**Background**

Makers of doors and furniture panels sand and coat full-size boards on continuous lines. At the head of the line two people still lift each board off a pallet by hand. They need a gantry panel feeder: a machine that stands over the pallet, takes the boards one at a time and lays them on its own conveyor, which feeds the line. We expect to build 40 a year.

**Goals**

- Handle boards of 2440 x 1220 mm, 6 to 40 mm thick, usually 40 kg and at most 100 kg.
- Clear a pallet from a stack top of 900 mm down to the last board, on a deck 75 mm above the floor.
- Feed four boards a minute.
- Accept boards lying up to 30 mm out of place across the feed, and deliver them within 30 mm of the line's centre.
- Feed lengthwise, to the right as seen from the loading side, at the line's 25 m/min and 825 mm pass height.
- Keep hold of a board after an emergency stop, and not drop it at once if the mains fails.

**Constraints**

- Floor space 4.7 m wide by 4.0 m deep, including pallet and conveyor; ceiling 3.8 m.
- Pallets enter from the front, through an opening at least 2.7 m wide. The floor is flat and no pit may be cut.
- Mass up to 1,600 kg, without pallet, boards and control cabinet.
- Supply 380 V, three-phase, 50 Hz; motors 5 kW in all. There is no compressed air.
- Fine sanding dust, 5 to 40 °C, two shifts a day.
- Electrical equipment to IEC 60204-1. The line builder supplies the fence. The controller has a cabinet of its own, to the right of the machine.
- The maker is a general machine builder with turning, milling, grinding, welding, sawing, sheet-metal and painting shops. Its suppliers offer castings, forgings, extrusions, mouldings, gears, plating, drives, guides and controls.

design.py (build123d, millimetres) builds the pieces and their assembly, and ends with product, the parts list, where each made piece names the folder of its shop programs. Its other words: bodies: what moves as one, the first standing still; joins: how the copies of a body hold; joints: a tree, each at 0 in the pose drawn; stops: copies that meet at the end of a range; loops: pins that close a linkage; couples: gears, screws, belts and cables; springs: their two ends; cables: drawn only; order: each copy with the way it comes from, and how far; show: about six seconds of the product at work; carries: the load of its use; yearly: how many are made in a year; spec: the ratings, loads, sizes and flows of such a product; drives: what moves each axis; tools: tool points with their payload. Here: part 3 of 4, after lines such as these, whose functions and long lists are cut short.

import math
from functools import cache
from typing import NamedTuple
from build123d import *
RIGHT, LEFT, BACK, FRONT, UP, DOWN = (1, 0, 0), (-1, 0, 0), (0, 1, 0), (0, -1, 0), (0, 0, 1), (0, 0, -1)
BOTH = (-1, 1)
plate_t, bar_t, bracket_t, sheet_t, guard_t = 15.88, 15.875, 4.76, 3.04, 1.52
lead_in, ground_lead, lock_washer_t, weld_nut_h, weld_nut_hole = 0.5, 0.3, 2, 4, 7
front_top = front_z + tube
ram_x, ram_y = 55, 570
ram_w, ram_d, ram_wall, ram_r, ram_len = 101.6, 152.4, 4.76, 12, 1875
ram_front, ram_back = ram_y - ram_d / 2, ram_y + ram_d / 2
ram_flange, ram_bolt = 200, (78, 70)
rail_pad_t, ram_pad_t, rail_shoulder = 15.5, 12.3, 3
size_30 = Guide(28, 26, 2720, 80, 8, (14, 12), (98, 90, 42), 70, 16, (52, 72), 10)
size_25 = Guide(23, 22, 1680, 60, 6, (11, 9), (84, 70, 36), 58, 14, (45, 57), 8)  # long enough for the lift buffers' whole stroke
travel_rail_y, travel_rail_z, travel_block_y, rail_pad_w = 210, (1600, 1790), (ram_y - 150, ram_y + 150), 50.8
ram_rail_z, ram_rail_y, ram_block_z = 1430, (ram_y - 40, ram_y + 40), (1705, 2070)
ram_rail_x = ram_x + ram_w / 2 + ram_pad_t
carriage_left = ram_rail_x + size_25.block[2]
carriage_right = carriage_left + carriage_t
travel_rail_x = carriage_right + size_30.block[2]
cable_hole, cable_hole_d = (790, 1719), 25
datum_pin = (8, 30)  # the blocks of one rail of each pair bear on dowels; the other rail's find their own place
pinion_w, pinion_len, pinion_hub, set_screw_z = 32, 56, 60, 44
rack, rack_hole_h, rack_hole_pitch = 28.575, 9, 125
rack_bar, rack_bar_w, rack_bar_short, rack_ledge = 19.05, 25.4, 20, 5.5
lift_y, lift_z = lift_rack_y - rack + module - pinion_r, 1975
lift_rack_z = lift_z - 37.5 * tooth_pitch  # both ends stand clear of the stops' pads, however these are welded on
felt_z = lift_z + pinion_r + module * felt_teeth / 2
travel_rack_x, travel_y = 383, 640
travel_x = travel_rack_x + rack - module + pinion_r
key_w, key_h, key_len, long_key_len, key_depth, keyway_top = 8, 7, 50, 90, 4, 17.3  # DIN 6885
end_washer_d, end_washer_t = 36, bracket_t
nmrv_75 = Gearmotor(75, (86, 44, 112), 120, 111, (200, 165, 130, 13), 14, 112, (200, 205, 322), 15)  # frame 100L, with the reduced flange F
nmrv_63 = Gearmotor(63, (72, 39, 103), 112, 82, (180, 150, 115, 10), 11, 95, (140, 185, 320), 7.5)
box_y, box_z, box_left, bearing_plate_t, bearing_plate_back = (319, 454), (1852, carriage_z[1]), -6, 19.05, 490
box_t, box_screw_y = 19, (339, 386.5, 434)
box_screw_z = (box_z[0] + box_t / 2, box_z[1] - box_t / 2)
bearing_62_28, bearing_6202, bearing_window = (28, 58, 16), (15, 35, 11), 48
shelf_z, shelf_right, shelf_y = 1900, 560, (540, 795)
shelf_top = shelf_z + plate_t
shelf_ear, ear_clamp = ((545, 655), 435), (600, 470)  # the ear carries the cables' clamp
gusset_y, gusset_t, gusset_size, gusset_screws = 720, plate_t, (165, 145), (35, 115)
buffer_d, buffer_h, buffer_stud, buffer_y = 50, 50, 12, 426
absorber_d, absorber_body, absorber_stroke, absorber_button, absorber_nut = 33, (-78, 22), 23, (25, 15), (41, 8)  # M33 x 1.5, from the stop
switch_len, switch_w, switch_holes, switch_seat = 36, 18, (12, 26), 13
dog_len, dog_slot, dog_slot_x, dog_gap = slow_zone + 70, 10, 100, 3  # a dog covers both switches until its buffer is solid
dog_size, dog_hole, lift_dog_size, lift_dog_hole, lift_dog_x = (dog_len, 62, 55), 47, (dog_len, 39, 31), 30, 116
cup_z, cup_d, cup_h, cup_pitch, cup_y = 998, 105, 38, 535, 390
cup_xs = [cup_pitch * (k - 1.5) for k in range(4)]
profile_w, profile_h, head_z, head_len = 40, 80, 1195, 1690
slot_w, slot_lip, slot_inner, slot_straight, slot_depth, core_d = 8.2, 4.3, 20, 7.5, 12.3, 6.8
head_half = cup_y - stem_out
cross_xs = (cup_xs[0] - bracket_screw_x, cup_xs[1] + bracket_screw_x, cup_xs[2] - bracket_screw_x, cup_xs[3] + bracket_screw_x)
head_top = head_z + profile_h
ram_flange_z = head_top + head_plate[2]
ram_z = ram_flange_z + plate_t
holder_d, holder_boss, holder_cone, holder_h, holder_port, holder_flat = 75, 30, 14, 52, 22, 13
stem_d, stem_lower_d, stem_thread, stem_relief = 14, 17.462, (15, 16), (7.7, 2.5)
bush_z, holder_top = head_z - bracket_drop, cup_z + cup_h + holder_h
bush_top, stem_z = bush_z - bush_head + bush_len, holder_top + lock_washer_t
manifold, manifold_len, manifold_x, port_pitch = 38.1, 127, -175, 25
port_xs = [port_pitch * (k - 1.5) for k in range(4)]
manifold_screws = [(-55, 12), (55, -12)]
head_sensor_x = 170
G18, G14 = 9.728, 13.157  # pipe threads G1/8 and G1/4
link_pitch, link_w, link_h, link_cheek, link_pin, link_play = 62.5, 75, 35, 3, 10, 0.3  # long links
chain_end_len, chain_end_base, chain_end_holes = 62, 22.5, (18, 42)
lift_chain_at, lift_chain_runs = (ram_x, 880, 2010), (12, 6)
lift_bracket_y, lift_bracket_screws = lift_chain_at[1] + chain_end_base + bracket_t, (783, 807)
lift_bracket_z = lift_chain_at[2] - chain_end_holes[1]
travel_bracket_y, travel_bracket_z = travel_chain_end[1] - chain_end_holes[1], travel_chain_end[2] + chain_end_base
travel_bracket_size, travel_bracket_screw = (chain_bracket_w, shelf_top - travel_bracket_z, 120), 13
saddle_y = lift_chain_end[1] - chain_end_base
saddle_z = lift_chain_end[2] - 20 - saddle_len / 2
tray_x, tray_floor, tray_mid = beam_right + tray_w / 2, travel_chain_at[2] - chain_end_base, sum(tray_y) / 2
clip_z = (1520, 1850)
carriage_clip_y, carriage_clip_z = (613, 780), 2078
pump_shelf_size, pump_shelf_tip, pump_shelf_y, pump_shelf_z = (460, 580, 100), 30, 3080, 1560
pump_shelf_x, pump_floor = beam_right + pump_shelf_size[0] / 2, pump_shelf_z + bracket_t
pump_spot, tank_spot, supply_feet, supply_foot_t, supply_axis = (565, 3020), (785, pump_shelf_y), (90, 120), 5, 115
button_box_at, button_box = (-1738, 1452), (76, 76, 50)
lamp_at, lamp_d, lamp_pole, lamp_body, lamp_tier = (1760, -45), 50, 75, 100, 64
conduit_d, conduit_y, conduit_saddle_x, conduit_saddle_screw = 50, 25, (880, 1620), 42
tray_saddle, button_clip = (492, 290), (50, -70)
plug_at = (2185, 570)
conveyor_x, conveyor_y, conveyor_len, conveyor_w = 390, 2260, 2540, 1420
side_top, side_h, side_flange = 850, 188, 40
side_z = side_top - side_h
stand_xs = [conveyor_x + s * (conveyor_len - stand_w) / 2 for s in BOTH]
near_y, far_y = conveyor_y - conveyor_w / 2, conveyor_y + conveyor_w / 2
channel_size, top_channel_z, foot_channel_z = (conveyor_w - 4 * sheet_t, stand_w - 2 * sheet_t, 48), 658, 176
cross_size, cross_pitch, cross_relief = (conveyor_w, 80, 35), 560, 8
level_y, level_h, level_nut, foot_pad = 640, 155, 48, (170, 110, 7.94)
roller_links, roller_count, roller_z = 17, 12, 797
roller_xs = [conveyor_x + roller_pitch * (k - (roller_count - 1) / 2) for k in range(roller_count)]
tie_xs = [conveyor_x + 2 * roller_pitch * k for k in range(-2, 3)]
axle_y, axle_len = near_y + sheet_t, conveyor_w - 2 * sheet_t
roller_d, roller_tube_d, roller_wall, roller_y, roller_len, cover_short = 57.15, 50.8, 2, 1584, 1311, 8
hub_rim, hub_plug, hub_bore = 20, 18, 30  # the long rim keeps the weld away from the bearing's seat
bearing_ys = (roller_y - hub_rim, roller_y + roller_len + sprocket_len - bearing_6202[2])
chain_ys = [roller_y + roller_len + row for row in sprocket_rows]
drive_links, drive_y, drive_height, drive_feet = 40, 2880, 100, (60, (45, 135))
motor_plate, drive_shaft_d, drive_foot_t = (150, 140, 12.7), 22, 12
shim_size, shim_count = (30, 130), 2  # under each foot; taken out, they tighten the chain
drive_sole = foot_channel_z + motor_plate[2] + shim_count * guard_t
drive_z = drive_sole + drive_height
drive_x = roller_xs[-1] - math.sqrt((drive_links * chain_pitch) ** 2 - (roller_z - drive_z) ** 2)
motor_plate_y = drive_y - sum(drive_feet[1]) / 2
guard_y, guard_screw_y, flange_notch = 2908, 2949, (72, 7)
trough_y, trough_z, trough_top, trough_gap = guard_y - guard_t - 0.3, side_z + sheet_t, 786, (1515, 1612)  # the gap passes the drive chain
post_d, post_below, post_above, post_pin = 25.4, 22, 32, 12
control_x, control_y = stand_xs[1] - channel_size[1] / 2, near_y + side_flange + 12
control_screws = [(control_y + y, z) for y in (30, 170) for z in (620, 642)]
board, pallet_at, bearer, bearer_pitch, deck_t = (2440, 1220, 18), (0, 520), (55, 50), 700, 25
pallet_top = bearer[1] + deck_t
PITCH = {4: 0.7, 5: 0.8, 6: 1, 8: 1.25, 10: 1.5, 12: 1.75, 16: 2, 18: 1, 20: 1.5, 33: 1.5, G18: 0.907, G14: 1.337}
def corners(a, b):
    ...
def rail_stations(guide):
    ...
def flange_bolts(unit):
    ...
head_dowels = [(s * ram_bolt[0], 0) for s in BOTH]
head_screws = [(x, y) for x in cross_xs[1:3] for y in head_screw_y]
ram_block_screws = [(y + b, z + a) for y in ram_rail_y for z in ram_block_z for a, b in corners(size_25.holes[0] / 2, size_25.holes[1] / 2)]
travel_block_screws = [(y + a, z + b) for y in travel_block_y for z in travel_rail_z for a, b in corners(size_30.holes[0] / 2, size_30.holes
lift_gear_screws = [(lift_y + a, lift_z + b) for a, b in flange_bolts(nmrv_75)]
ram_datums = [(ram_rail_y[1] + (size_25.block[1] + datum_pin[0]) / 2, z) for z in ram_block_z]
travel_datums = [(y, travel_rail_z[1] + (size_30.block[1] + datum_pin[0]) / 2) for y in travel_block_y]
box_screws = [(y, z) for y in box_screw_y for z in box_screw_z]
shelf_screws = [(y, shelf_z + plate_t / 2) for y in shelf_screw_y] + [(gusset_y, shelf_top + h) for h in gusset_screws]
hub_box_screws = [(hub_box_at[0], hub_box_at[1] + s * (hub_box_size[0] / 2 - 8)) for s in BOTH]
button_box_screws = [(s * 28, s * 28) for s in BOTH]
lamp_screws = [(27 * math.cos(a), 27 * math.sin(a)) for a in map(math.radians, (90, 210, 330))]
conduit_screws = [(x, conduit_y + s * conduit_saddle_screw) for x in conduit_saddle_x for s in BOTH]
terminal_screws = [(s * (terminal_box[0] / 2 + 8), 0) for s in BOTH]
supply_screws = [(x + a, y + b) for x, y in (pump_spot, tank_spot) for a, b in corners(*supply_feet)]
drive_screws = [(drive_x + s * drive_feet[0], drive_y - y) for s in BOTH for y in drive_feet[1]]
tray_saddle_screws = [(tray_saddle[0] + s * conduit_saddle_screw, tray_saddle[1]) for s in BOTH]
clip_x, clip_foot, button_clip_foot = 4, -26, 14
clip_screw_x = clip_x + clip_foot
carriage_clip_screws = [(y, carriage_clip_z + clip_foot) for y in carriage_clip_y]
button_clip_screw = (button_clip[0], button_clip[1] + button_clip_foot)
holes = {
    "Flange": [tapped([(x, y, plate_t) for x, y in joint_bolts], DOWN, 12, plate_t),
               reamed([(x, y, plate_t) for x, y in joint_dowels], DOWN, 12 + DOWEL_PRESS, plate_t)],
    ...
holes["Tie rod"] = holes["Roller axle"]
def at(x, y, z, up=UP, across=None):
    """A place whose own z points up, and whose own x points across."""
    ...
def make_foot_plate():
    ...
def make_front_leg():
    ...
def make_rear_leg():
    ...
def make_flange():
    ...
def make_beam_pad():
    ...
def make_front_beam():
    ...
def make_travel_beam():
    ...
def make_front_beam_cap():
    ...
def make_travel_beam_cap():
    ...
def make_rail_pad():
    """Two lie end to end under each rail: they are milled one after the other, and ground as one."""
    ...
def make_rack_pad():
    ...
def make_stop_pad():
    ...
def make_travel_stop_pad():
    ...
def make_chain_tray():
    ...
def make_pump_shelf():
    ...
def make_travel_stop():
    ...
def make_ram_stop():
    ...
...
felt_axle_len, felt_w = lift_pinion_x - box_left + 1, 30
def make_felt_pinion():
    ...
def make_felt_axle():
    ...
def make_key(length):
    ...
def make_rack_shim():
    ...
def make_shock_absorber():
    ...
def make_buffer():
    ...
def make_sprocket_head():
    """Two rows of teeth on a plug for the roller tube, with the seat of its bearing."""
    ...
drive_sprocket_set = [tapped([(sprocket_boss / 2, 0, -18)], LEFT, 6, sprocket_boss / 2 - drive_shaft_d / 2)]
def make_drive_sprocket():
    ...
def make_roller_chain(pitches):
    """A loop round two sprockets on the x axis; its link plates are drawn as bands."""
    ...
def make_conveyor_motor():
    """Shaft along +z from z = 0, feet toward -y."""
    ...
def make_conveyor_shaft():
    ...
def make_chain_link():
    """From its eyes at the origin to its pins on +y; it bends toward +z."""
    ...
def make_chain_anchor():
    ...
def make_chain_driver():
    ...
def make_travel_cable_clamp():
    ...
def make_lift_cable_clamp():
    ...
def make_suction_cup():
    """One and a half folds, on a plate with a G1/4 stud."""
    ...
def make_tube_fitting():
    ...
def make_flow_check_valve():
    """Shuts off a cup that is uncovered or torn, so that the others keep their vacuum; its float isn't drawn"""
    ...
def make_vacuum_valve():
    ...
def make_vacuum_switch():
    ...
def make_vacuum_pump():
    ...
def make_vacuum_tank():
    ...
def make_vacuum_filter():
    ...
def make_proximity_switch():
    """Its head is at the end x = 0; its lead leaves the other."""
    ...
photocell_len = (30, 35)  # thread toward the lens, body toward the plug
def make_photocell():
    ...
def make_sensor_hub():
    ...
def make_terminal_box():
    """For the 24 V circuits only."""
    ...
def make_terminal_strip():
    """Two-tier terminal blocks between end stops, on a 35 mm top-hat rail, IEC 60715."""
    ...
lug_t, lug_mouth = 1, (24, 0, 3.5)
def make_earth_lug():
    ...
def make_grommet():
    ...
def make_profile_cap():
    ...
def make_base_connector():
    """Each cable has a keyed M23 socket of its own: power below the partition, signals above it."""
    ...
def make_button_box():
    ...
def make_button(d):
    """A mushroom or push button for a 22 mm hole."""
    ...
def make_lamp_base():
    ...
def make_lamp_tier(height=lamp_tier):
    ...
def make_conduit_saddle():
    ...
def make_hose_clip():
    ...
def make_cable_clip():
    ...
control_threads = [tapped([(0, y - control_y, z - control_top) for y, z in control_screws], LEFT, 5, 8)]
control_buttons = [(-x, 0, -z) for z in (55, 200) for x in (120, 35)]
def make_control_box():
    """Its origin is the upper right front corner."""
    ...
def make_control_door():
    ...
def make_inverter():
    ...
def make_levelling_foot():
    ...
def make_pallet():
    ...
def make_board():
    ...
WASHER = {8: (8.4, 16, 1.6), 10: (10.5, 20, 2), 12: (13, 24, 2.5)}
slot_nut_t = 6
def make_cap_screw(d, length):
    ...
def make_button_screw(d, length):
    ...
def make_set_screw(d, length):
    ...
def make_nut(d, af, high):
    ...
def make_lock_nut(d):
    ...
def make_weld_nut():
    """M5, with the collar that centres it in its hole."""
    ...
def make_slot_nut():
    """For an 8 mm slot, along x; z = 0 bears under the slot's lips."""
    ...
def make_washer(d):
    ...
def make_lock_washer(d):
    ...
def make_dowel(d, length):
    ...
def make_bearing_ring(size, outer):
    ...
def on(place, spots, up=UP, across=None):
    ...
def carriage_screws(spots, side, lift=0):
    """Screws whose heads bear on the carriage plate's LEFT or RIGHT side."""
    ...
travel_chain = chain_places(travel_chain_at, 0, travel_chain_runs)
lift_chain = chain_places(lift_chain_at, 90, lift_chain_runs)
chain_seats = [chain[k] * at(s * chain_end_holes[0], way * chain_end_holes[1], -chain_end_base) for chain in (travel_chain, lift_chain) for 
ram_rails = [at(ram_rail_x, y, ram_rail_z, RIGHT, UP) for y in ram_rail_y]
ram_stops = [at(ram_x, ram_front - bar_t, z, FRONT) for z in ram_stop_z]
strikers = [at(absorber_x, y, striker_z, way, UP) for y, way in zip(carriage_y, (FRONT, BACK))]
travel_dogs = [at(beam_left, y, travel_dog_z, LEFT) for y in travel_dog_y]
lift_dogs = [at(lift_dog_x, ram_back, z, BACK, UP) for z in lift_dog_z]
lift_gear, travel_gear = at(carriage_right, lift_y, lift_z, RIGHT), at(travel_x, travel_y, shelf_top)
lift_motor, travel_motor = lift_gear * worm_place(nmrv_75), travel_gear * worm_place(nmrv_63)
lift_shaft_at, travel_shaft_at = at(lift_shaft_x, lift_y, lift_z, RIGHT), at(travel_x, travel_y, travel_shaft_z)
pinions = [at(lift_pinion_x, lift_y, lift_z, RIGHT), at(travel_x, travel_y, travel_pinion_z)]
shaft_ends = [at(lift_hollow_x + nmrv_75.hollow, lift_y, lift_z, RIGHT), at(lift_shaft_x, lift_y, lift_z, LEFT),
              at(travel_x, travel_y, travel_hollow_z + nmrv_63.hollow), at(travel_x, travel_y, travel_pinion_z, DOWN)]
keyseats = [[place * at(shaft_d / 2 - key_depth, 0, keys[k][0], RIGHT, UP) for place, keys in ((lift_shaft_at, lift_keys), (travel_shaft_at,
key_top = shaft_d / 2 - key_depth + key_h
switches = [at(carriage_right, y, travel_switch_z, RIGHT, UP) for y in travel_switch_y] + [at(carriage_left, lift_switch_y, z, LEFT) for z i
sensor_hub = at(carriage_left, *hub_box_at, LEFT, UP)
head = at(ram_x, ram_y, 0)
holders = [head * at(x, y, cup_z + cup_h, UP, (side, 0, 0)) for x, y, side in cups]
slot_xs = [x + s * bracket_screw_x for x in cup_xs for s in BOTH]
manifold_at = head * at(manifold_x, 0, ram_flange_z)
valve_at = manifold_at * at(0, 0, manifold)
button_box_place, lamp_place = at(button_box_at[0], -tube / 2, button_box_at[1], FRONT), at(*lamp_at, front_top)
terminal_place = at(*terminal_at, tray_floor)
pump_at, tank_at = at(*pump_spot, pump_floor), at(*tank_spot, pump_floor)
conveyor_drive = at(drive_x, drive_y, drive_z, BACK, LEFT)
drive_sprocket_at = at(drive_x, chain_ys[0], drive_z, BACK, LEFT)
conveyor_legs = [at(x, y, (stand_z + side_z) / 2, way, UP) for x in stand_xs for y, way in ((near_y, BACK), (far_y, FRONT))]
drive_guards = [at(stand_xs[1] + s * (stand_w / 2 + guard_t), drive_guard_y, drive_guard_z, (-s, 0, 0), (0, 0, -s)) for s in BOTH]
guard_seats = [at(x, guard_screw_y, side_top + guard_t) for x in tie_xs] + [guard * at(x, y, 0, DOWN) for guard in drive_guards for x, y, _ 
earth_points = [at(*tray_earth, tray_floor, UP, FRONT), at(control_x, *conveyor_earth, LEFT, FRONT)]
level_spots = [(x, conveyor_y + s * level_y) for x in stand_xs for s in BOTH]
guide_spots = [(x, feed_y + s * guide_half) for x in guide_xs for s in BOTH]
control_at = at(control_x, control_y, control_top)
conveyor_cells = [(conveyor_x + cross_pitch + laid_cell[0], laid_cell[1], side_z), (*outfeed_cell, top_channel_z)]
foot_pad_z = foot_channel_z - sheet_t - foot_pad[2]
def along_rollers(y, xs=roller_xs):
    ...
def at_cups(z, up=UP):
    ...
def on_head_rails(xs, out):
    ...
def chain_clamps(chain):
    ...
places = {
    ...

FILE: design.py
    "Buffer": [at(ram_x, buffer_y, z, way) for z, way in zip(box_z, (DOWN, UP))],
    "Switch dog": travel_dogs,
    "Lift dog": lift_dogs,
    "Dog screw": [p for dogs, h in ((travel_dogs, dog_hole), (lift_dogs, lift_dog_hole)) for dog in dogs for p in on(dog, [(s * dog_slot_x, -h, sheet_t) for s in BOTH])],
    # carriage
    "Travel block": [at(travel_rail_x, y, z, LEFT) for z in travel_rail_z for y in travel_block_y],
    "Travel block screw": carriage_screws(travel_block_screws, LEFT),
    "Carriage plate": [at(carriage_left, lift_y, lift_z, RIGHT)],
    "Block dowel": [at(carriage_right, y, z, LEFT) for y, z in ram_datums] + [at(carriage_left, y, z, RIGHT) for y, z in travel_datums],
    "Striker": strikers,
    "Striker screw": [p for place in strikers for p in on(place, holes["Striker"][0].spots)],
    "Grommet": [at(carriage_left, *cable_hole, LEFT)],
    "Ram block": [at(ram_rail_x, y, z, RIGHT, UP) for y in ram_rail_y for z in ram_block_z],
    "Ram block screw": carriage_screws(ram_block_screws, RIGHT),
    "Shelf": [at(travel_x, travel_y, shelf_z)],
    "Gusset": [at(carriage_right, gusset_y + gusset_t / 2, shelf_top, FRONT)],
    "Gusset screw": [at(carriage_right + g, gusset_y, shelf_z, DOWN) for g in gusset_screws],
    "Shelf screw": carriage_screws(shelf_screws, LEFT),
    "Box plate": [at(box_left, box_y[0], z - box_t / 2) for z in box_screw_z],
    "Box screw": carriage_screws(box_screws, RIGHT) + [at(box_left - bearing_plate_t, y, z, LEFT) for y, z in box_screws],
    "Bearing plate": [at(box_left, lift_y, lift_z, RIGHT)],
    "Shaft bearing inner": [lift_shaft_at],
    "Shaft bearing outer": [lift_shaft_at],
    "Felt pinion axle": [at(box_left, lift_y, felt_z, RIGHT)],
    "Felt pinion": [at(box_left + felt_axle_len, lift_y, felt_z, RIGHT)],
    **{f"Lift {part}": [lift_gear] for part in ("gearbox", "worm wheel")},
    **{f"Lift {part}": [lift_motor] for part in ("worm", "motor stator", "motor rotor", "brake", "encoder", "fan cowl")},
    **{f"Travel {part}": [travel_gear] for part in ("gearbox", "worm wheel")},
    **{f"Travel {part}": [travel_motor] for part in ("worm", "motor stator", "motor rotor", "brake", "encoder", "fan cowl")},
    "Lift pilot ring": [lift_gear],
    "Travel pilot ring": [travel_gear],
    "Lift gearbox nut": on(lift_gear, [(x, y, nmrv_75.flange[3]) for x, y in flange_bolts(nmrv_75)]),
    "Travel gearbox nut": on(travel_gear, [(x, y, nmrv_63.flange[3]) for x, y in flange_bolts(nmrv_63)]),
    "Lift gearbox screw": carriage_screws(lift_gear_screws, LEFT),
    "Travel gearbox screw": on(travel_gear, [(x, y, -plate_t) for x, y in flange_bolts(nmrv_63)], DOWN),
    "Lift shaft": [lift_shaft_at],
    "Travel shaft": [travel_shaft_at],
    "Key": keyseats[0],
    "Long key": keyseats[1],
    "Short spacer": [at(box_left, lift_y, lift_z, RIGHT)],
    "Long spacer": [pinions[0] * at(0, 0, pinion_len)],
    "Pinion": pinions,
    "Pinion set screw": [place * at(key_top + 12, 0, set_screw_z, RIGHT) for place in pinions],
    "End washer": shaft_ends,
    "Lock washer": [end * at(0, 0, end_washer_t) for end in shaft_ends] + at_cups(holder_top),
    "Lift shaft screw": [end * at(0, 0, end_washer_t + lock_washer_t) for end in shaft_ends[:2]],
    "Travel shaft screw": [end * at(0, 0, end_washer_t + lock_washer_t) for end in shaft_ends[2:]],
    "Proximity switch": switches,
    "Switch screw": [p for place in switches for p in on(place, [(x, 0, switch_seat) for x in switch_holes])] + carriage_screws(hub_box_screws, LEFT, switch_seat),
    "Sensor hub": [sensor_hub],
    "Lift chain bracket": [at(carriage_left, lift_bracket_y, lift_bracket_z, LEFT, UP)],
    "Travel chain bracket": [at(shelf_right + bracket_t, travel_bracket_y, travel_bracket_z, LEFT)],
    "Chain bracket screw": carriage_screws([(y, lift_bracket_z) for y in lift_bracket_screws], LEFT, bracket_t)
    + [at(shelf_right + bracket_t, travel_bracket_y + s * travel_bracket_screw, shelf_z + plate_t / 2, RIGHT) for s in BOTH],
    # cable chains
    "Chain anchor": [travel_chain[0], lift_chain[0]],
    "Chain driver": [travel_chain[-1], lift_chain[-1]],
    "Travel chain link": travel_chain[1:-1],
    "Lift chain link": lift_chain[1:-1],
    "Chain end screw": [seat * at(0, 0, chain_end_base - link_h / 2) for seat in chain_seats],
    "Chain end nut": [seat * at(0, 0, -(sheet_t if k < 2 else bracket_t), DOWN) for k, seat in enumerate(chain_seats)],
    "Travel cable clamp": chain_clamps(travel_chain) + [at(*ear_clamp, shelf_top)],
    "Lift cable clamp": chain_clamps(lift_chain),
    # ram
    "Ram": [at(ram_x, ram_y, ram_z)],
    "Ram cap": [at(ram_x, ram_y, ram_z + ram_len)],
    "Ram flange": [at(ram_x, ram_y, ram_flange_z)],
    "Ram rail pad": [rail * at(0, 0, -ram_pad_t) for rail in ram_rails],
    "Rack bar": [at(ram_x + rack / 2 + rack_bar, ram_front - rack_bar_w / 2, lift_rack_z, LEFT, UP)],
    "Ram saddle": [at(lift_chain_at[0], saddle_y, saddle_z, FRONT, UP)],
    "Ram rail": ram_rails,
    "Ram rail screw": [p for rail in ram_rails for p in on(rail, [(x, 0, size_25.h - size_25.sink[1]) for x in rail_stations(size_25)])],
    "Ram stop": ram_stops,
    "Ram stop screw": [p for place in ram_stops for p in on(place, holes["Ram stop"][0].spots)],
    "Hose clip": [at(ram_x + clip_x, ram_back, z, BACK, UP) for z in clip_z] + [at(carriage_right, y, carriage_clip_z, RIGHT) for y in carriage_clip_y],
    "Clip screw": [at(ram_x + clip_screw_x, ram_back + 2, z, BACK) for z in clip_z] + carriage_screws(carriage_clip_screws, RIGHT, 2)
    + [at(x, y, front_top + 2) for x, y in conduit_screws + [button_clip_screw]],
    # head
    "Head plate": [head * at(0, 0, head_top)],
    "Head dowel": on(head, [(x, y, head_top + 0.5) for x, y in head_dowels]),
    "Head washer": on(head, [(x, y, head_top) for x, y in corners(*ram_bolt)], DOWN),
    "Head screw": on(head, [(x, y, head_top - WASHER[12][2]) for x, y in corners(*ram_bolt)], DOWN),
    "Head rail": on(head, [(0, s * (head_half - profile_w / 2), head_z + profile_h / 2) for s in BOTH]),
    "Profile cap": [head * at(e * head_len / 2, s * (head_half - profile_w / 2), head_z + profile_h / 2, (e, 0, 0)) for e in BOTH for s in BOTH],
    "Head cross member": on(head, [(x, 0, head_z + profile_h / 2) for x in cross_xs], UP, BACK),
    "Slot nut": on_head_rails(slot_xs, -slot_lip) + on(head, [(x, y, head_top - slot_lip) for x, y in head_screws], UP, BACK),
    "Head plate washer": on(head, [(x, y, ram_flange_z) for x, y in head_screws]),
    "Head plate screw": on(head, [(x, y, ram_flange_z + WASHER[8][2]) for x, y in head_screws]),
    "Cup bracket": [head * at(x, s * head_half, bush_z, (0, s, 0), (s, 0, 0)) for s in BOTH for x in cup_xs],
    "Frame screw": on_head_rails(cross_xs, slot_lip - profile_w),  # their heads lie in the inner slots, so the brackets are free to slide
    "Cup bracket screw": on_head_rails(slot_xs, bracket_t),
    "Stem bush": at_cups(bush_z, DOWN),
    "Bush nut": at_cups(bush_z + bracket_t),
    "Cup stem": at_cups(stem_z - stem_thread[0]),
    "Stem spring": at_cups(holder_top),
    "Stem washer": at_cups(bush_top),
    "Stem nut": at_cups(bush_top + WASHER[10][2]),
    "Cup holder": holders,
    "Suction cup": at_cups(cup_z),
    "Tube fitting": [holder * at(holder_flat, 0, holder_port, RIGHT) for holder in holders],
    "Flow check valve": [manifold_at * at(x, s * manifold / 2, manifold / 2, (0, s, 0)) for s in BOTH for x in port_xs],
    "Manifold": [manifold_at],
    "Manifold screw": on(manifold_at, [(x, y, manifold) for x, y in manifold_screws]),
    "Vacuum valve": [valve_at],
    "Vacuum switch": [manifold_at * at(-manifold_len / 2, 0, manifold / 2, LEFT)],
    "Distance sensor": [head * at(head_sensor_x, 0, ram_flange_z)],
    "Photocell": [at(x, y, z - sheet_t, DOWN, BACK) for x, y, z in conveyor_cells],
    "Photocell nut": [at(*spot, UP, BACK) for spot in conveyor_cells],
    # vacuum supply and fittings
    "Vacuum pump": [pump_at],
    "Vacuum tank": [tank_at],
    "Vacuum filter": [tank_at],
    "Supply screw": [at(x, y, pump_floor + supply_foot_t) for x, y in supply_screws],
    "Supply nut": [at(x, y, pump_shelf_z, DOWN) for x, y in supply_screws],
    "Terminal box": [terminal_place],
    "Terminal strip": [terminal_place],
    "Terminal box screw": on(terminal_place, [(x, y, 4) for x, y in terminal_screws]),
    "Terminal box nut": on(terminal_place, [(x, y, -sheet_t) for x, y in terminal_screws], DOWN),
    "Earth lug": earth_points,
    "Earth screw": [place * at(0, 0, lug_t) for place in earth_points],
    "Earth nut": [place * at(0, 0, -sheet_t, DOWN) for place in earth_points],
    "Base connector": [at(*plug_at, 0)],
    "Conduit saddle": [at(x, conduit_y, front_top) for x in conduit_saddle_x] + [at(*tray_saddle, tray_floor, UP, BACK)],
    "Saddle screw": [at(x, y, tray_floor + 2) for x, y in tray_saddle_screws],
    "Saddle nut": [at(x, y, tray_floor - sheet_t, DOWN) for x, y in tray_saddle_screws],
    "Cable clip": [at(*button_clip, front_top)],
    "Button box": [button_box_place],
    "Start button": [button_box_place * at(0, 0, button_box[2])],
    "Button box screw": on(button_box_place, [(x, y, 8) for x, y in button_box_screws]),
    "Lamp base": [lamp_place],
    **{name: [lamp_place * at(0, 0, lamp_pole + lamp_body + k * lamp_tier)] for k, name in enumerate(("Green lamp", "Amber lamp", "Red lamp", "Lamp buzzer"))},
    "Lamp screw": on(lamp_place, [(x, y, 4) for x, y in lamp_screws]),
    # conveyor
    "Near side": [at(conveyor_x, near_y, side_z + side_h / 2, BACK)],
    "Far side": [at(conveyor_x, far_y, side_z + side_h / 2, FRONT, LEFT)],
    "Conveyor leg": conveyor_legs[:3],
    "Drive leg": conveyor_legs[3:],

    "Stand channel": [at(x, conveyor_y, foot_channel_z, DOWN, BACK) for x in stand_xs] + [at(stand_xs[0], conveyor_y, top_channel_z, DOWN, BACK)],
    "Drive channel": [at(stand_xs[1], conveyor_y, top_channel_z, DOWN, BACK)],
    "Cross channel": [at(conveyor_x + k * cross_pitch, conveyor_y, side_z, DOWN, BACK) for k in (-1, 0, 1)],
    "Motor plate": [at(drive_x, motor_plate_y, foot_channel_z)],
    "Foot pad": [at(x, y, foot_pad_z) for x, y in level_spots],
    "Foot nut": [at(x, y, foot_pad_z, DOWN) for x, y in level_spots],
    "Levelling foot": [at(x, y, 0) for x, y in level_spots],
    "Foot lock nut": [at(x, y, foot_pad_z - level_nut, DOWN) for x, y in level_spots],
    "Roller tube": along_rollers(roller_y),
    "Roller cover": along_rollers(roller_y + cover_short),
    "Roller hub": along_rollers(roller_y - hub_rim),
    "Sprocket head": along_rollers(roller_y + roller_len),
    "Roller axle": along_rollers(axle_y),
    "Roller bearing inner": along_rollers(bearing_ys[0]) + along_rollers(bearing_ys[1]),
    "Roller bearing outer": along_rollers(bearing_ys[0]) + along_rollers(bearing_ys[1]),
    "Tie rod": along_rollers(axle_y, tie_xs),
    "Axle screw": [at(x, y, roller_z, way) for y, way in ((near_y, FRONT), (far_y, BACK)) for x in roller_xs + tie_xs],
    "Guide post": [at(x, y, roller_z, UP, BACK) for x, y in guide_spots],
    "Guide wheel": [at(x, y, roller_z + post_above) for x, y in guide_spots],
    "Guide wheel screw": [at(x, y, roller_z + post_top) for x, y in guide_spots],
    "Guide set screw": [at(x, y, roller_z - bar_t / 2 - 12, DOWN) for x, y in guide_spots],
    "Roller chain": [at(x, chain_ys[(k + 1) % 2], roller_z, BACK) for k, x in enumerate(roller_xs[:-1])],
    "Drive chain": [at(drive_x, chain_ys[0], drive_z, BACK, (roller_xs[-1] - drive_x, 0, roller_z - drive_z))],
    "Conveyor motor": [conveyor_drive],
    "Conveyor motor shaft": [conveyor_drive],
    "Motor shim": [at(drive_x + s * drive_feet[0], motor_plate_y, drive_sole - k * guard_t, UP, (s, 0, 0)) for k in range(shim_count, 0, -1) for s in BOTH],
    "Motor lock washer": [at(x, y, drive_sole + drive_foot_t) for x, y in drive_screws],
    "Conveyor motor screw": [at(x, y, drive_sole + drive_foot_t + lock_washer_t) for x, y in drive_screws],
    "Drive sprocket": [drive_sprocket_at],
    "Sprocket set screw": [drive_sprocket_at * at(drive_shaft_d / 2 + 2.5 + 8, 0, -18, RIGHT)],
    "Chain guard": [at(conveyor_x, guard_y, side_top + guard_t, DOWN)],
    "Chain trough": [at(conveyor_x, trough_y, trough_z, BACK)],
    "Left drive guard": drive_guards[:1],
    "Right drive guard": drive_guards[1:],
    "Guard screw": guard_seats,
    "Guard nut": [seat * at(0, 0, -guard_t - sheet_t, DOWN) for seat in guard_seats],
    **{name: [control_at] for name in ("Control box", "Control door", "Conveyor inverter")},
    "Emergency stop": on(control_at, [(x, -10, z) for x, _, z in control_buttons[:1]], FRONT),
    "Stop button": on(control_at, [(x, -10, z) for x, _, z in control_buttons[1:2]], FRONT),
    "Control knob": on(control_at, [(x, -10, z) for x, _, z in control_buttons[2:]], FRONT),
    "Control box screw": [at(control_x + sheet_t, y, z, RIGHT) for y, z in control_screws],
    # what it works on
    "Pallet": [at(*pallet_at, 0)],
    "Board": [at(*pallet_at, pallet_top + k * board[2]) for k in range(2)],
}

if __name__ == "__main__":
    assembly = Compound(children=[
        *[place * make_foot_plate() for place in places["Foot plate"]],  # Foot plate
        *[place * make_front_leg() for place in places["Front leg"]],  # Front leg
        *[place * make_rear_leg() for place in places["Rear leg"]],  # Rear leg
        *[place * make_flange() for place in places["Flange"]],  # Flange
        *[place * make_beam_pad() for place in places["Beam pad"]],  # Beam pad
        *[place * make_dowel(12, 30) for place in places["Joint dowel"]],  # Joint dowel
        *[place * make_cap_screw(12, 30) for place in places["Joint screw"]],  # Joint screw
        *[place * make_front_beam() for place in places["Front beam"]],  # Front beam
        *[place * make_front_beam_cap() for place in places["Front beam cap"]],  # Front beam cap
        *[place * make_travel_beam() for place in places["Travel beam"]],  # Travel beam
        *[place * make_travel_beam_cap() for place in places["Travel beam cap"]],  # Travel beam cap
        *[place * make_rail_pad() for place in places["Rail pad"]],  # Rail pad
        *[place * make_rack_pad() for place in places["Rack pad"]],  # Rack pad
        *[place * make_stop_pad() for place in places["Stop pad"]],  # Stop pad
        *[place * make_travel_stop_pad() for place in places["Travel stop pad"]],  # Travel stop pad
        *[place * make_chain_tray() for place in places["Chain tray"]],  # Chain tray
        *[place * make_pump_shelf() for place in places["Pump shelf"]],  # Pump shelf
        *[place * make_rail(size_30) for place in places["Travel rail"]],  # Travel rail
        *[place * make_cap_screw(8, 25) for place in places["Travel rail screw"]],  # Travel rail screw
        *[place * make_travel_rack() for place in places["Travel rack"]],  # Travel rack
        *[place * make_lift_rack() for place in places["Lift rack"]],  # Lift rack
        *[place * make_cap_screw(8, 40) for place in places["Travel rack screw"]],  # Travel rack screw
        *[place * make_cap_screw(8, 40) for place in places["Lift rack screw"]],  # Lift rack screw
        *[place * make_rack_shim() for place in places["Rack shim"]],  # Rack shim
        *[place * make_travel_stop() for place in places["Travel stop"]],  # Travel stop
        *[place * make_cap_screw(10, 90) for place in places["Travel stop screw"]],  # Travel stop screw
        *[place * make_shock_absorber() for place in places["Shock absorber"]],  # Shock absorber
        *[place * make_nut(absorber_d, *absorber_nut) for place in places["Absorber nut"]],  # Absorber nut
        *[place * make_buffer() for place in places["Buffer"]],  # Buffer
        *[place * make_switch_dog() for place in places["Switch dog"]],  # Switch dog
        *[place * make_lift_dog() for place in places["Lift dog"]],  # Lift dog
        *[place * make_button_screw(5, 10) for place in places["Dog screw"]],  # Dog screw
        *[place * make_block(size_30) for place in places["Travel block"]],  # Travel block
        *[place * make_cap_screw(10, 30) for place in places["Travel block screw"]],  # Travel block screw
        *[place * make_carriage_plate() for place in places["Carriage plate"]],  # Carriage plate
        *[place * make_dowel(*datum_pin) for place in places["Block dowel"]],  # Block dowel
        *[place * make_striker() for place in places["Striker"]],  # Striker
        *[place * make_cap_screw(8, 25) for place in places["Striker screw"]],  # Striker screw
        *[place * make_grommet() for place in places["Grommet"]],  # Grommet
        *[place * make_block(size_25) for place in places["Ram block"]],  # Ram block
        *[place * make_cap_screw(8, 30) for place in places["Ram block screw"]],  # Ram block screw
        *[place * make_shelf() for place in places["Shelf"]],  # Shelf
        *[place * make_gusset() for place in places["Gusset"]],  # Gusset
        *[place * make_cap_screw(8, 30) for place in places["Gusset screw"]],  # Gusset screw
        *[place * make_cap_screw(8, 30) for place in places["Shelf screw"]],  # Shelf screw
        *[place * make_box_plate() for place in places["Box plate"]],  # Box plate
        *[place * make_cap_screw(10, 30) for place in places["Box screw"]],  # Box screw
        *[place * make_bearing_plate() for place in places["Bearing plate"]],  # Bearing plate
        *[place * make_bearing_ring(bearing_62_28, False) for place in places["Shaft bearing inner"]],  # Shaft bearing inner
        *[place * make_bearing_ring(bearing_62_28, True) for place in places["Shaft bearing outer"]],  # Shaft bearing outer
        *[place * make_felt_axle() for place in places["Felt pinion axle"]],  # Felt pinion axle
        *[place * make_felt_pinion() for place in places["Felt pinion"]],  # Felt pinion
        *[place * make_gearbox(nmrv_75) for place in places["Lift gearbox"]],  # Lift gearbox
        *[place * make_worm_wheel(nmrv_75) for place in places["Lift worm wheel"]],  # Lift worm wheel
        *[place * make_worm(nmrv_75) for place in places["Lift worm"]],  # Lift worm
        *[place * make_motor_stator(nmrv_75) for place in places["Lift motor stator"]],  # Lift motor stator
        *[place * make_motor_rotor(nmrv_75) for place in places["Lift motor rotor"]],  # Lift motor rotor
        *[place * make_motor_brake(nmrv_75) for place in places["Lift brake"]],  # Lift brake
        *[place * make_motor_encoder(nmrv_75) for place in places["Lift encoder"]],  # Lift encoder
        *[place * make_fan_cowl(nmrv_75) for place in places["Lift fan cowl"]],  # Lift fan cowl
        *[place * make_gearbox(nmrv_63) for place in places["Travel gearbox"]],  # Travel gearbox
        *[place * make_worm_wheel(nmrv_63) for place in places["Travel worm wheel"]],  # Travel worm wheel
        *[place * make_worm(nmrv_63) for place in places["Travel worm"]],  # Travel worm
        *[place * make_motor_stator(nmrv_63) for place in places["Travel motor stator"]],  # Travel motor stator
        *[place * make_motor_rotor(nmrv_63) for place in places["Travel motor rotor"]],  # Travel motor rotor
        *[place * make_motor_brake(nmrv_63) for place in places["Travel brake"]],  # Travel brake
        *[place * make_motor_encoder(nmrv_63) for place in places["Travel encoder"]],  # Travel encoder
        *[place * make_fan_cowl(nmrv_63) for place in places["Travel fan cowl"]],  # Travel fan cowl
        *[place * make_lift_pilot_ring() for place in places["Lift pilot ring"]],  # Lift pilot ring
        *[place * make_travel_pilot_ring() for place in places["Travel pilot ring"]],  # Travel pilot ring
        *[place * make_lock_nut(12) for place in places["Lift gearbox nut"]],  # Lift gearbox nut
        *[place * make_lock_nut(10) for place in places["Travel gearbox nut"]],  # Travel gearbox nut
        *[place * make_cap_screw(12, 50) for place in places["Lift gearbox screw"]],  # Lift gearbox screw
        *[place * make_cap_screw(10, 40) for place in places["Travel gearbox screw"]],  # Travel gearbox screw
        *[place * make_lift_shaft() for place in places["Lift shaft"]],  # Lift shaft
        *[place * make_travel_shaft() for place in places["Travel shaft"]],  # Travel shaft
        *[place * make_key(key_len) for place in places["Key"]],  # Key
        *[place * make_key(long_key_len) for place in places["Long key"]],  # Long key
        *[place * make_short_spacer() for place in places["Short spacer"]],  # Short spacer
        *[place * make_long_spacer() for place in places["Long spacer"]],  # Long spacer
        *[place * make_pinion() for place in places["Pinion"]],  # Pinion
        *[place * make_set_screw(8, 12) for place in places["Pinion set screw"]],  # Pinion set screw
        *[place * make_end_washer() for place in places["End washer"]],  # End washer
        *[place * make_lock_washer(10) for place in places["Lock washer"]],  # Lock washer
        *[place * make_cap_screw(10, 20) for place in places["Lift shaft screw"]],  # Lift shaft screw
        *[place * make_cap_screw(10, 20) for place in places["Travel shaft screw"]],  # Travel shaft screw
        *[place * make_proximity_switch() for place in places["Proximity switch"]],  # Proximity switch
        *[place * make_cap_screw(4, 20) for place in places["Switch screw"]],  # Switch screw
        *[place * make_sensor_hub() for place in places["Sensor hub"]],  # Sensor hub
        *[place * make_lift_chain_bracket() for place in places["Lift chain bracket"]],  # Lift chain bracket
        *[place * make_travel_chain_bracket() for place in places["Travel chain bracket"]],  # Travel chain bracket
        *[place * make_cap_screw(6, 16) for place in places["Chain bracket screw"]],  # Chain bracket screw
        *[place * make_chain_anchor() for place in places["Chain anchor"]],  # Chain anchor
        *[place * make_chain_driver() for place in places["Chain driver"]],  # Chain driver
        *[place * make_chain_link() for place in places["Travel chain link"]],  # Travel chain link
        *[place * make_chain_link() for place in places["Lift chain link"]],  # Lift chain link
        *[place * make_button_screw(6, 20) for place in places["Chain end screw"]],  # Chain end screw
        *[place * make_lock_nut(6) for place in places["Chain end nut"]],  # Chain end nut
        *[place * make_travel_cable_clamp() for place in places["Travel cable clamp"]],  # Travel cable clamp
        *[place * make_lift_cable_clamp() for place in places["Lift cable clamp"]],  # Lift cable clamp
        *[place * make_ram() for place in places["Ram"]],  # Ram
        *[place * make_ram_cap() for place in places["Ram cap"]],  # Ram cap
        *[place * make_ram_flange() for place in places["Ram flange"]],  # Ram flange
        *[place * make_ram_rail_pad() for place in places["Ram rail pad"]],  # Ram rail pad
        *[place * make_rack_bar() for place in places["Rack bar"]],  # Rack bar
        *[place * make_ram_saddle() for place in places["Ram saddle"]],  # Ram saddle
        *[place * make_rail(size_25) for place in places["Ram rail"]],  # Ram rail
        *[place * make_cap_screw(6, 20) for place in places["Ram rail screw"]],  # Ram rail screw
        *[place * make_ram_stop() for place in places["Ram stop"]],  # Ram stop
        *[place * make_cap_screw(10, 90) for place in places["Ram stop screw"]],  # Ram stop screw
        *[place * make_hose_clip() for place in places["Hose clip"]],  # Hose clip
        *[place * make_button_screw(5, 8) for place in places["Clip screw"]],  # Clip screw
        *[place * make_head_plate() for place in places["Head plate"]],  # Head plate
        *[place * make_dowel(12, 24) for place in places["Head dowel"]],  # Head dowel
        *[place * make_washer(12) for place in places["Head washer"]],  # Head washer
        *[place * make_cap_screw(12, 30) for place in places["Head screw"]],  # Head screw
        *[place * make_head_rail() for place in places["Head rail"]],  # Head rail
        *[place * make_profile_cap() for place in places["Profile cap"]],  # Profile cap
        *[place * make_head_cross_member() for place in places["Head cross member"]],  # Head cross member
        *[place * make_slot_nut() for place in places["Slot nut"]],  # Slot nut
        *[place * make_washer(8) for place in places["Head plate washer"]],  # Head plate washer
        *[place * make_cap_screw(8, 25) for place in places["Head plate screw"]],  # Head plate screw
        *[place * make_cup_bracket() for place in places["Cup bracket"]],  # Cup bracket
        *[place * make_button_screw(8, 25) for place in places["Frame screw"]],  # Frame screw
        *[place * make_cap_screw(8, 16) for place in places["Cup bracket screw"]],  # Cup bracket screw
        *[place * make_stem_bush() for place in places["Stem bush"]],  # Stem bush
        *[place * make_nut(20, 30, 10) for place in places["Bush nut"]],  # Bush nut
        *[place * make_cup_stem() for place in places["Cup stem"]],  # Cup stem
        *[place * make_stem_spring() for place in places["Stem spring"]],  # Stem spring
        *[place * make_washer(10) for place in places["Stem washer"]],  # Stem washer
        *[place * make_lock_nut(10) for place in places["Stem nut"]],  # Stem nut
        *[place * make_cup_holder() for place in places["Cup holder"]],  # Cup holder
        *[place * make_suction_cup() for place in places["Suction cup"]],  # Suction cup
        *[place * make_tube_fitting() for place in places["Tube fitting"]],  # Tube fitting
        *[place * make_flow_check_valve() for place in places["Flow check valve"]],  # Flow check valve
        *[place * make_manifold() for place in places["Manifold"]],  # Manifold
        *[place * make_cap_screw(5, 50) for place in places["Manifold screw"]],  # Manifold screw
        *[place * make_vacuum_valve() for place in places["Vacuum valve"]],  # Vacuum valve
        *[place * make_vacuum_switch() for place in places["Vacuum switch"]],  # Vacuum switch
        *[place * make_photocell() for place in places["Distance sensor"]],  # Distance sensor
        *[place * make_photocell() for place in places["Photocell"]],  # Photocell
        *[place * make_nut(18, 24, 4) for place in places["Photocell nut"]],  # Photocell nut
        *[place * make_vacuum_pump() for place in places["Vacuum pump"]],  # Vacuum pump
        *[place * make_vacuum_tank() for place in places["Vacuum tank"]],  # Vacuum tank
        *[place * make_vacuum_filter() for place in places["Vacuum filter"]],  # Vacuum filter
        *[place * make_cap_screw(8, 20) for place in places["Supply screw"]],  # Supply screw
        *[place * make_lock_nut(8) for place in places["Supply nut"]],  # Supply nut
        *[place * make_terminal_box() for place in places["Terminal box"]],  # Terminal box
        *[place * make_terminal_strip() for place in places["Terminal strip"]],  # Terminal strip
        *[place * make_cap_screw(5, 16) for place in places["Terminal box screw"]],  # Terminal box screw
        *[place * make_lock_nut(5) for place in places["Terminal box nut"]],  # Terminal box nut
        *[place * make_earth_lug() for place in places["Earth lug"]],  # Earth lug
        *[place * make_button_screw(6, 16) for place in places["Earth screw"]],  # Earth screw
        *[place * make_lock_nut(6) for place in places["Earth nut"]],  # Earth nut
        *[place * make_base_connector() for place in places["Base connector"]],  # Base connector
        *[place * make_conduit_saddle() for place in places["Conduit saddle"]],  # Conduit saddle
        *[place * make_cap_screw(5, 16) for place in places["Saddle screw"]],  # Saddle screw
        *[place * make_lock_nut(5) for place in places["Saddle nut"]],  # Saddle nut
        *[place * make_cable_clip() for place in places["Cable clip"]],  # Cable clip
        *[place * make_button_box() for place in places["Button box"]],  # Button box
        *[place * make_button(40) for place in places["Start button"]],  # Start button
        *[place * make_cap_screw(4, 16) for place in places["Button box screw"]],  # Button box screw
        *[place * make_lamp_base() for place in places["Lamp base"]],  # Lamp base
        *[place * make_lamp_tier() for place in places["Green lamp"]],  # Green lamp
        *[place * make_lamp_tier() for place in places["Amber lamp"]],  # Amber lamp
        *[place * make_lamp_tier() for place in places["Red lamp"]],  # Red lamp
        *[place * make_lamp_tier(20) for place in places["Lamp buzzer"]],  # Lamp buzzer
        *[place * make_cap_screw(4, 10) for place in places["Lamp screw"]],  # Lamp screw
        *[place * make_near_side() for place in places["Near side"]],  # Near side
        *[place * make_far_side() for place in places["Far side"]],  # Far side
        *[place * make_conveyor_leg() for place in places["Conveyor leg"]],  # Conveyor leg
        *[place * make_drive_leg() for place in places["Drive leg"]],  # Drive leg
        *[place * make_stand_channel() for place in places["Stand channel"]],  # Stand channel
        *[place * make_drive_channel() for place in places["Drive channel"]],  # Drive channel
        *[place * make_cross_channel() for place in places["Cross channel"]],  # Cross channel
        *[place * make_motor_plate() for place in places["Motor plate"]],  # Motor plate
        *[place * make_foot_pad() for place in places["Foot pad"]],  # Foot pad
        *[place * make_nut(16, 24, level_nut) for place in places["Foot nut"]],  # Foot nut
        *[place * make_levelling_foot() for place in places["Levelling foot"]],  # Levelling foot
        *[place * make_nut(16, 24, 14.8) for place in places["Foot lock nut"]],  # Foot lock nut
        *[place * make_roller_tube() for place in places["Roller tube"]],  # Roller tube
        *[place * make_roller_cover() for place in places["Roller cover"]],  # Roller cover
        *[place * make_roller_hub() for place in places["Roller hub"]],  # Roller hub
        *[place * make_sprocket_head() for place in places["Sprocket head"]],  # Sprocket head
        *[place * make_roller_axle() for place in places["Roller axle"]],  # Roller axle
        *[place * make_bearing_ring(bearing_6202, False) for place in places["Roller bearing inner"]],  # Roller bearing inner
        *[place * make_bearing_ring(bearing_6202, True) for place in places["Roller bearing outer"]],  # Roller bearing outer
        *[place * make_tie_rod() for place in places["Tie rod"]],  # Tie rod
        *[place * make_button_screw(8, 16) for place in places["Axle screw"]],  # Axle screw
        *[place * make_guide_post() for place in places["Guide post"]],  # Guide post
        *[place * make_guide_wheel() for place in places["Guide wheel"]],  # Guide wheel
        *[place * make_button_screw(8, 16) for place in places["Guide wheel screw"]],  # Guide wheel screw
        *[place * make_set_screw(8, 12) for place in places["Guide set screw"]],  # Guide set screw
        *[place * make_roller_chain(roller_links) for place in places["Roller chain"]],  # Roller chain
        *[place * make_roller_chain(drive_links) for place in places["Drive chain"]],  # Drive chain
        *[place * make_conveyor_motor() for place in places["Conveyor motor"]],  # Conveyor motor
        *[place * make_conveyor_shaft() for place in places["Conveyor motor shaft"]],  # Conveyor motor shaft
        *[place * make_motor_shim() for place in places["Motor shim"]],  # Motor shim
        *[place * make_lock_washer(8) for place in places["Motor lock washer"]],  # Motor lock washer
        *[place * make_cap_screw(8, 25) for place in places["Conveyor motor screw"]],  # Conveyor motor screw
        *[place * make_drive_sprocket() for place in places["Drive sprocket"]],  # Drive sprocket
        *[place * make_set_screw(6, 8) for place in places["Sprocket set screw"]],  # Sprocket set screw
        *[place * make_chain_guard() for place in places["Chain guard"]],  # Chain guard
        *[place * make_chain_trough() for place in places["Chain trough"]],  # Chain trough
        *[place * make_left_drive_guard() for place in places["Left drive guard"]],  # Left drive guard
        *[place * make_right_drive_guard() for place in places["Right drive guard"]],  # Right drive guard
        *[place * make_button_screw(5, 10) for place in places["Guard screw"]],  # Guard screw
        *[place * make_weld_nut() for place in places["Guard nut"]],  # Guard nut
        *[place * make_control_box() for place in places["Control box"]],  # Control box
        *[place * make_control_door() for place in places["Control door"]],  # Control door
        *[place * make_inverter() for place in places["Conveyor inverter"]],  # Conveyor inverter
        *[place * make_button(40) for place in places["Emergency stop"]],  # Emergency stop
        *[place * make_button(30) for place in places["Stop button"]],  # Stop button
        *[place * make_button(24) for place in places["Control knob"]],  # Control knob
        *[place * make_cap_screw(5, 10) for place in places["Control box screw"]],  # Control box screw
        *[place * make_pallet() for place in places["Pallet"]],  # Pallet
        *[place * make_board() for place in places["Board"]],  # Board
    ])

# ---------------------------------------------------------------- pieces

STEEL, SHEET = "mild steel S235", "steel DC01"
GREY, DARK_GREY, BLUE, MOTOR_BLACK, ZINC = "#b3b7b1 paint", "#7d8385 paint", "#1c3c7c paint", "#2a2d32 paint", "zinc steel"
FOLDERS = str.maketrans(" ", "_")


def threads(groups):
    """The tapped holes among these."""
    ends = lambda h, spot: [round(p + h.thread * a, 3) for p, a in zip(spot, h.along)]
    return [{"male": False, "d": h.d, "pitch": PITCH[h.d], "from": list(spot), "to": ends(h, spot)} for h in groups if h.thread for spot in h.spots]


def stud(d, z0, z1, male=True):
    return [{"male": male, "d": d, "pitch": PITCH[d], "from": [0, 0, z0], "to": [0, 0, z1]}]


def made(material, finish, *names):
    return {name: {"folder": name.lower().translate(FOLDERS), "material": material, "finish": finish} for name in names}


def bought(name, finish, material, grams, **more):
    return {"bought": name, "finish": finish, "material": material, "grams": grams, **more}


def gearmotor(axis, name, grams):
    parts = (("gearbox", BLUE, "aluminium"), ("worm wheel", "bronze", "bronze"), ("worm", "steel", "steel"), ("motor stator", MOTOR_BLACK, "aluminium"),
             ("motor rotor", "steel", "steel"), ("brake", ZINC, "steel"), ("encoder", "aluminium", "aluminium"), ("fan cowl", "#3a3d42 paint", "steel"))
    return {f"{axis} {part}": bought(name, finish, material, g) for (part, finish, material), g in zip(parts, grams)}


STACK_LIGHT = "stack light 24 V 6 W, three LED tiers and buzzer, on a pole"
CONTROL = "control station IP54 with 4 A breaker, 0.75 kW 380 V inverter, emergency stop, buttons, inlet socket and signal socket"
CONVEYOR_MOTOR = "three-phase motor 380 V 0.75 kW, geared 10:1 to 140 rpm, foot mounted, keyed shaft 22"
BUTTON_BOX = "push-button box IP65, one green button 24 V"
FELT = "felt lubricating pinion, module 3, 18 teeth, on its axle"
TERMINALS = "30 terminals 24 V 6 A on a rail, in an IP65 box 180 x 110 x 80 with glands"
SHAFT_BEARING = "ball bearing 62/28-2RS, 28 x 58 x 16"
TANK = "vacuum tank 8 l with check valve and bowl filter"

pieces = {
    **made(STEEL, GREY, "Front leg", "Rear leg", "Flange", "Beam pad", "Front beam", "Front beam cap", "Travel beam", "Travel beam cap", "Rail pad", "Rack pad",
           "Stop pad", "Travel stop pad", "Chain tray", "Pump shelf", "Ram", "Ram cap", "Ram flange", "Ram rail pad", "Rack bar", "Ram saddle", "Ram stop", "Travel stop",
           "Carriage plate", "Striker", "Shelf", "Gusset", "Lift chain bracket", "Travel chain bracket", "Motor plate", "Foot pad",
           "Near side", "Far side", "Conveyor leg", "Drive leg", "Stand channel", "Drive channel", "Cross channel"),
    **made(STEEL, DARK_GREY, "Foot plate"),
    **made(SHEET, GREY, "Chain guard", "Chain trough"),
    **made(SHEET, DARK_GREY, "Left drive guard", "Right drive guard"),
    **made(SHEET, ZINC, "Motor shim"),
    **made(STEEL, ZINC, "Box plate", "Bearing plate", "Switch dog", "Lift dog", "Cup bracket", "End washer", "Roller tube", "Roller hub", "Roller axle", "Tie rod"),
    **made(STEEL, "blackened steel", "Lift pilot ring", "Travel pilot ring", "Short spacer", "Long spacer"),
    **made("steel C45", "steel", "Travel rack", "Lift rack"),
    **made("steel C45", "blackened steel", "Pinion", "Lift shaft", "Travel shaft"),
    **made("stainless steel 303", "stainless steel", "Cup stem"),
    **made("stainless steel 304", "stainless steel", "Stem spring"),
    **made("phosphor bronze", "bronze", "Stem bush"),
    **made("aluminium 6063-T6", "aluminium", "Head rail", "Head cross member"),
    **made("aluminium 6061-T6", "aluminium", "Head plate", "Cup holder", "Manifold", "Guide post"),
    **made("rubber NBR", "#566b66 rubber", "Roller cover"),
    **made("acetal (POM)", "#e4dfb8 plastic", "Guide wheel"),
    "Travel rail": bought("linear guide rail HGR30 x 2720", "steel", "steel", 12200),
    "Ram rail": bought("linear guide rail HGR25 x 1680", "steel", "steel", 5390),
    "Travel block": bought("linear guide block HGW30CC with wipers", "steel", "steel", 1090, threads=threads(block_holes(size_30))),
    "Ram block": bought("linear guide block HGW25CC with wipers", "steel", "steel", 590, threads=threads(block_holes(size_25))),
    **gearmotor("Lift", "worm gearbox NMRV075 15:1, flange FA, with 380 V 2.2 kW IP55 motor 100L B5R (reduced flange and shaft), 30 Nm brake and 1024-pulse encoder", (6000, 2300, 1000, 17000, 8500, 4000, 200, 700)),
    **gearmotor("Travel", "worm gearbox NMRV063 7.5:1, flange FA, with 380 V 1.5 kW IP55 motor 90L B14, 15 Nm brake and 1024-pulse encoder", (4000, 1500, 800, 11000, 5500, 2600, 200, 550)),
    "Felt pinion": bought(FELT, "#8e8c80 plastic", "felt", 25),
    "Felt pinion axle": bought(FELT, ZINC, "steel", 210, threads=stud(10, 0, -15)),
    "Lock washer": bought("wedge lock washer DIN 25201 M10, A4", "stainless steel", "stainless steel", 2),
    "Motor lock washer": bought("wedge lock washer DIN 25201 M8, A4", "stainless steel", "stainless steel", 1.2),
    "Key": bought("parallel key DIN 6885 A 8x7x50", "steel", "steel", 21),
    "Long key": bought("parallel key DIN 6885 A 8x7x90", "steel", "steel", 39),
    "Rack shim": bought("self-adhesive shim strip 12.7 x 0.5, 470 long", "stainless steel", "stainless steel", 24),
    "Shock absorber": bought("hydraulic safety shock absorber M33x1.5, stroke 23, 310 J", "blackened steel", "steel", 510, threads=stud(absorber_d, *absorber_body)),
    "Absorber nut": bought("lock nut M33x1.5", "blackened steel", "steel", 40, threads=stud(absorber_d, 0, absorber_nut[1], male=False)),
    "Buffer": bought("cellular polyurethane buffer 50 x 50 with M10 stud", "#3b3a36 plastic", "polyurethane", 90, threads=stud(10, 0, -buffer_stud)),
    "Chain anchor": bought("cable chain end bracket with pins, 28 x 62", ZINC, "PA6-GF30", 60),
    "Chain driver": bought("cable chain end bracket with eyes, 28 x 62", ZINC, "PA6-GF30", 60),
    "Travel chain link": bought("cable chain link 28 x 62, R82, for the travel axis", "black plastic", "PA6-GF30", 50),
    "Lift chain link": bought("cable chain link 28 x 62, R82, for the lift axis", "black plastic", "PA6-GF30", 50),
    "Travel cable clamp": bought("slit strain relief insert 62 x 29 for six cables", "black rubber", "rubber EPDM", 24),
    "Lift cable clamp": bought("slit strain relief insert 62 x 29 for four cables", "black rubber", "rubber EPDM", 28),
    "Proximity switch": bought("inductive proximity switch 24 V, 5 mm, flush, normally closed, 18 x 18 x 36", "#e08a1e plastic", "PBT-GF30", 20),
    "Sensor hub": bought("sensor hub IP67 24 V with keyed M12 sockets", "black plastic", "PBT-GF30", 190),
    "Photocell": bought("laser photocell with background suppression M18 24 V", "nickel", "brass", 60, threads=stud(18, 0, -photocell_len[0])),
    "Distance sensor": bought("laser distance sensor M18 24 V, 50 to 1500 mm within 5 mm, 4 to 20 mA", "nickel", "brass", 70, threads=stud(18, 0, -photocell_len[0])),
    "Photocell nut": bought("sensor nut M18x1", "nickel", "brass", 8, threads=stud(18, 0, 4, male=False)),
    "Hose clip": bought("hose clip 28", ZINC, "steel", 20),
    "Conduit saddle": bought("conduit saddle 50", "white plastic", "PA6", 7),
    "Cable clip": bought("cable clip 9", "white plastic", "PA6", 1),
    "Slot nut": bought("slot nut M8 for an 8 mm slot", ZINC, "steel", 14, threads=stud(8, 0, -slot_nut_t, male=False)),
    "Suction cup": bought("bellows suction cup 105, NBR, G1/4", "black rubber", "rubber NBR", 140, threads=stud(G14, cup_h, cup_h + 8)),
    "Tube fitting": bought("push-in fitting G1/8 for 8 mm tube", "nickel", "brass", 16, threads=stud(G18, 0, -6)),
    "Flow check valve": bought("self-closing vacuum flow check valve G1/8 with push-in for 8 mm tube", "nickel", "brass", 30, threads=stud(G18, 0, -6)),
    "Vacuum valve": bought("3/2 vacuum solenoid valve G1/4, 24 V 5 W, normally open", "#33363a paint", "aluminium", 330, threads=stud(G14, 0, -8)),
    "Vacuum switch": bought("vacuum switch G1/4 24 V", "black plastic", "PBT-GF30", 60, threads=stud(G14, 0, -9)),
    "Vacuum pump": bought("dry vane vacuum pump 16 m3/h, 380 V 0.55 kW", DARK_GREY, "cast iron", 22000),
    "Vacuum tank": bought(TANK, BLUE, "steel", 7000),
    "Vacuum filter": bought(TANK, "clear", "PC", 300),
    "Terminal box": bought(TERMINALS, "#55585a plastic", "PC", 500),
    "Terminal strip": bought(TERMINALS, "#9a9c98 plastic", "PA6", 400),
    "Base connector": bought("EMC connector box IP65 with three keyed M23 supply plugs 630 V 20 A, three M23 signal plugs and an earth stud", DARK_GREY, "aluminium", 2200),
    "Button box": bought(BUTTON_BOX, "#e59a35 plastic", "ABS", 190),
    "Start button": bought(BUTTON_BOX, "#1d5a45 plastic", "ABS", 20),
    "Lamp base": bought(STACK_LIGHT, "#e6e2d6 plastic", "ABS", 220),
    "Green lamp": bought(STACK_LIGHT, "#14945c plastic", "PC", 70),
    "Amber lamp": bought(STACK_LIGHT, "#f08c14 plastic", "PC", 70),
    "Red lamp": bought(STACK_LIGHT, "#d8242c plastic", "PC", 70),
    "Lamp buzzer": bought(STACK_LIGHT, "white plastic", "ABS", 30),
    "Foot nut": bought("coupling nut DIN 6334 M16, plain", GREY, "steel", 120, threads=stud(16, 0, level_nut, male=False)),
    "Guard nut": bought("weld nut DIN 929 M5", GREY, "steel", 2, threads=stud(5, -0.7, weld_nut_h, male=False)),
    "Levelling foot": bought("levelling foot M16 x 125, pad 80", "blackened steel", "steel", 630, threads=stud(16, 32, level_h)),
    "Earth lug": bought("ring terminal M6 for the 6 mm2 protective earth wire", "tin", "copper", 3),
    "Grommet": bought("push-in cable grommet for a 25 mm hole", "black rubber", "rubber EPDM", 6),
    "Profile cap": bought("end cap for 40 x 80 profile", "black plastic", "PA6-GF30", 12),
    "Sprocket head": bought("weld-in roller head with two sprockets 08B, 14 teeth", "blackened steel", "mild steel S235", 720),
    "Drive sprocket": bought("sprocket 08B, 14 teeth, bore 22 with keyway", "blackened steel", "steel", 350, threads=threads(drive_sprocket_set)),
    "Roller chain": bought("roller chain 08B, 48 links", "blackened steel", "steel", 400),
    "Drive chain": bought("roller chain 08B, 94 links", "blackened steel", "steel", 800),
    "Conveyor motor": bought(CONVEYOR_MOTOR, MOTOR_BLACK, "aluminium", 16000),
    "Conveyor motor shaft": bought(CONVEYOR_MOTOR, "steel", "steel", 750),
    "Control box": bought(CONTROL, GREY, "steel", 4000, threads=threads(control_threads)),
    "Control door": bought(CONTROL, GREY, "steel", 900),
    "Conveyor inverter": bought(CONTROL, "black plastic", "PC-ABS", 1100),
    "Emergency stop": bought(CONTROL, "#d8243c plastic", "PA6", 25),
    "Stop button": bought(CONTROL, "#d8243c plastic", "PA6", 15),
    "Control knob": bought(CONTROL, "#4a524e plastic", "PA6", 15),
    "Pallet": bought("board pallet 2440 x 1220", "pine", "pine", 27000, prop=True),
    "Board": bought("fibreboard 2440 x 1220 x 18", "#d6d2c8 paint", "MDF", 40000, prop=True),
    "Joint dowel": {"bought": "ISO2338 12x30"},
    "Head dowel": {"bought": "ISO2338 12x24"},
    "Block dowel": {"bought": "ISO2338 8x30"},
    "Joint screw": {"bought": "ISO4762 M12x30", "finish": "blackened steel"},
    "Head screw": {"bought": "ISO4762 M12x30", "finish": "blackened steel"},
    "Lift gearbox screw": {"bought": "ISO4762 M12x50", "finish": "blackened steel"},
    "Travel block screw": {"bought": "ISO4762 M10x30", "finish": "blackened steel"},
    "Travel gearbox screw": {"bought": "ISO4762 M10x40", "finish": "blackened steel"},
    "Travel stop screw": {"bought": "ISO4762 M10x90", "finish": "blackened steel"},
    "Lift shaft screw": {"bought": "ISO4762 M10x20", "finish": "blackened steel"},
    "Ram stop screw": {"bought": "ISO4762 M10x90", "finish": "blackened steel"},
    "Travel shaft screw": {"bought": "ISO4762 M10x20", "finish": "blackened steel"},
    "Travel rail screw": {"bought": "ISO4762 M8x25", "finish": "blackened steel"},
    "Head plate screw": {"bought": "ISO4762 M8x25", "finish": "blackened steel"},
    "Travel rack screw": {"bought": "ISO4762 M8x40", "finish": "blackened steel"},
    "Lift rack screw": {"bought": "ISO4762 M8x40", "finish": "blackened steel"},
    "Ram block screw": {"bought": "ISO4762 M8x30", "finish": "blackened steel"},
    "Gusset screw": {"bought": "ISO4762 M8x30", "finish": "blackened steel"},
    "Shelf screw": {"bought": "ISO4762 M8x30", "finish": "blackened steel"},
    "Box screw": {"bought": "ISO4762 M10x30", "finish": "blackened steel"},
    "Striker screw": {"bought": "ISO4762 M8x25", "finish": "blackened steel"},
    "Frame screw": {"bought": "ISO7380 M8x25", "finish": "blackened steel"},
    "Cup bracket screw": {"bought": "ISO4762 M8x16", "finish": "blackened steel"},
    "Supply screw": {"bought": "ISO4762 M8x20", "finish": "blackened steel"},
    "Conveyor motor screw": {"bought": "ISO4762 M8x25", "finish": "blackened steel"},
    "Ram rail screw": {"bought": "ISO4762 M6x20", "finish": "blackened steel"},
    "Chain bracket screw": {"bought": "ISO4762 M6x16", "finish": "blackened steel"},
    "Manifold screw": {"bought": "ISO4762 M5x50", "finish": "blackened steel"},
    "Control box screw": {"bought": "ISO4762 M5x10", "finish": "blackened steel"},
    "Terminal box screw": {"bought": "ISO4762 M5x16", "finish": "blackened steel"},
    "Saddle screw": {"bought": "ISO4762 M5x16", "finish": "blackened steel"},
    "Switch screw": {"bought": "ISO4762 M4x20", "finish": "blackened steel"},
    "Button box screw": {"bought": "ISO4762 M4x16", "finish": "blackened steel"},
    "Lamp screw": {"bought": "ISO4762 M4x10", "finish": "blackened steel"},
    "Axle screw": {"bought": "ISO7380 M8x16", "finish": "blackened steel"},
    "Guide wheel screw": {"bought": "ISO7380 M8x16", "finish": "blackened steel"},
    "Chain end screw": {"bought": "ISO7380 M6x20", "finish": "blackened steel"},
    "Earth screw": {"bought": "ISO7380 M6x16", "finish": "blackened steel"},
    "Dog screw": {"bought": "ISO7380 M5x10", "finish": "blackened steel"},
    "Clip screw": {"bought": "ISO7380 M5x8", "finish": "blackened steel"},
    "Guard screw": {"bought": "ISO7380 M5x10", "finish": "blackened steel"},
    "Pinion set screw": {"bought": "ISO4026 M8x12", "finish": "blackened steel"},
    "Guide set screw": {"bought": "ISO4026 M8x12", "finish": "blackened steel"},
    "Sprocket set screw": {"bought": "ISO4026 M6x8", "finish": "blackened steel"},
    "Head washer": {"bought": "ISO7089 M12"},
    "Head plate washer": {"bought": "ISO7089 M8"},
    "Stem washer": {"bought": "ISO7089 M10"},
    "Lift gearbox nut": {"bought": "ISO7040 M12"},
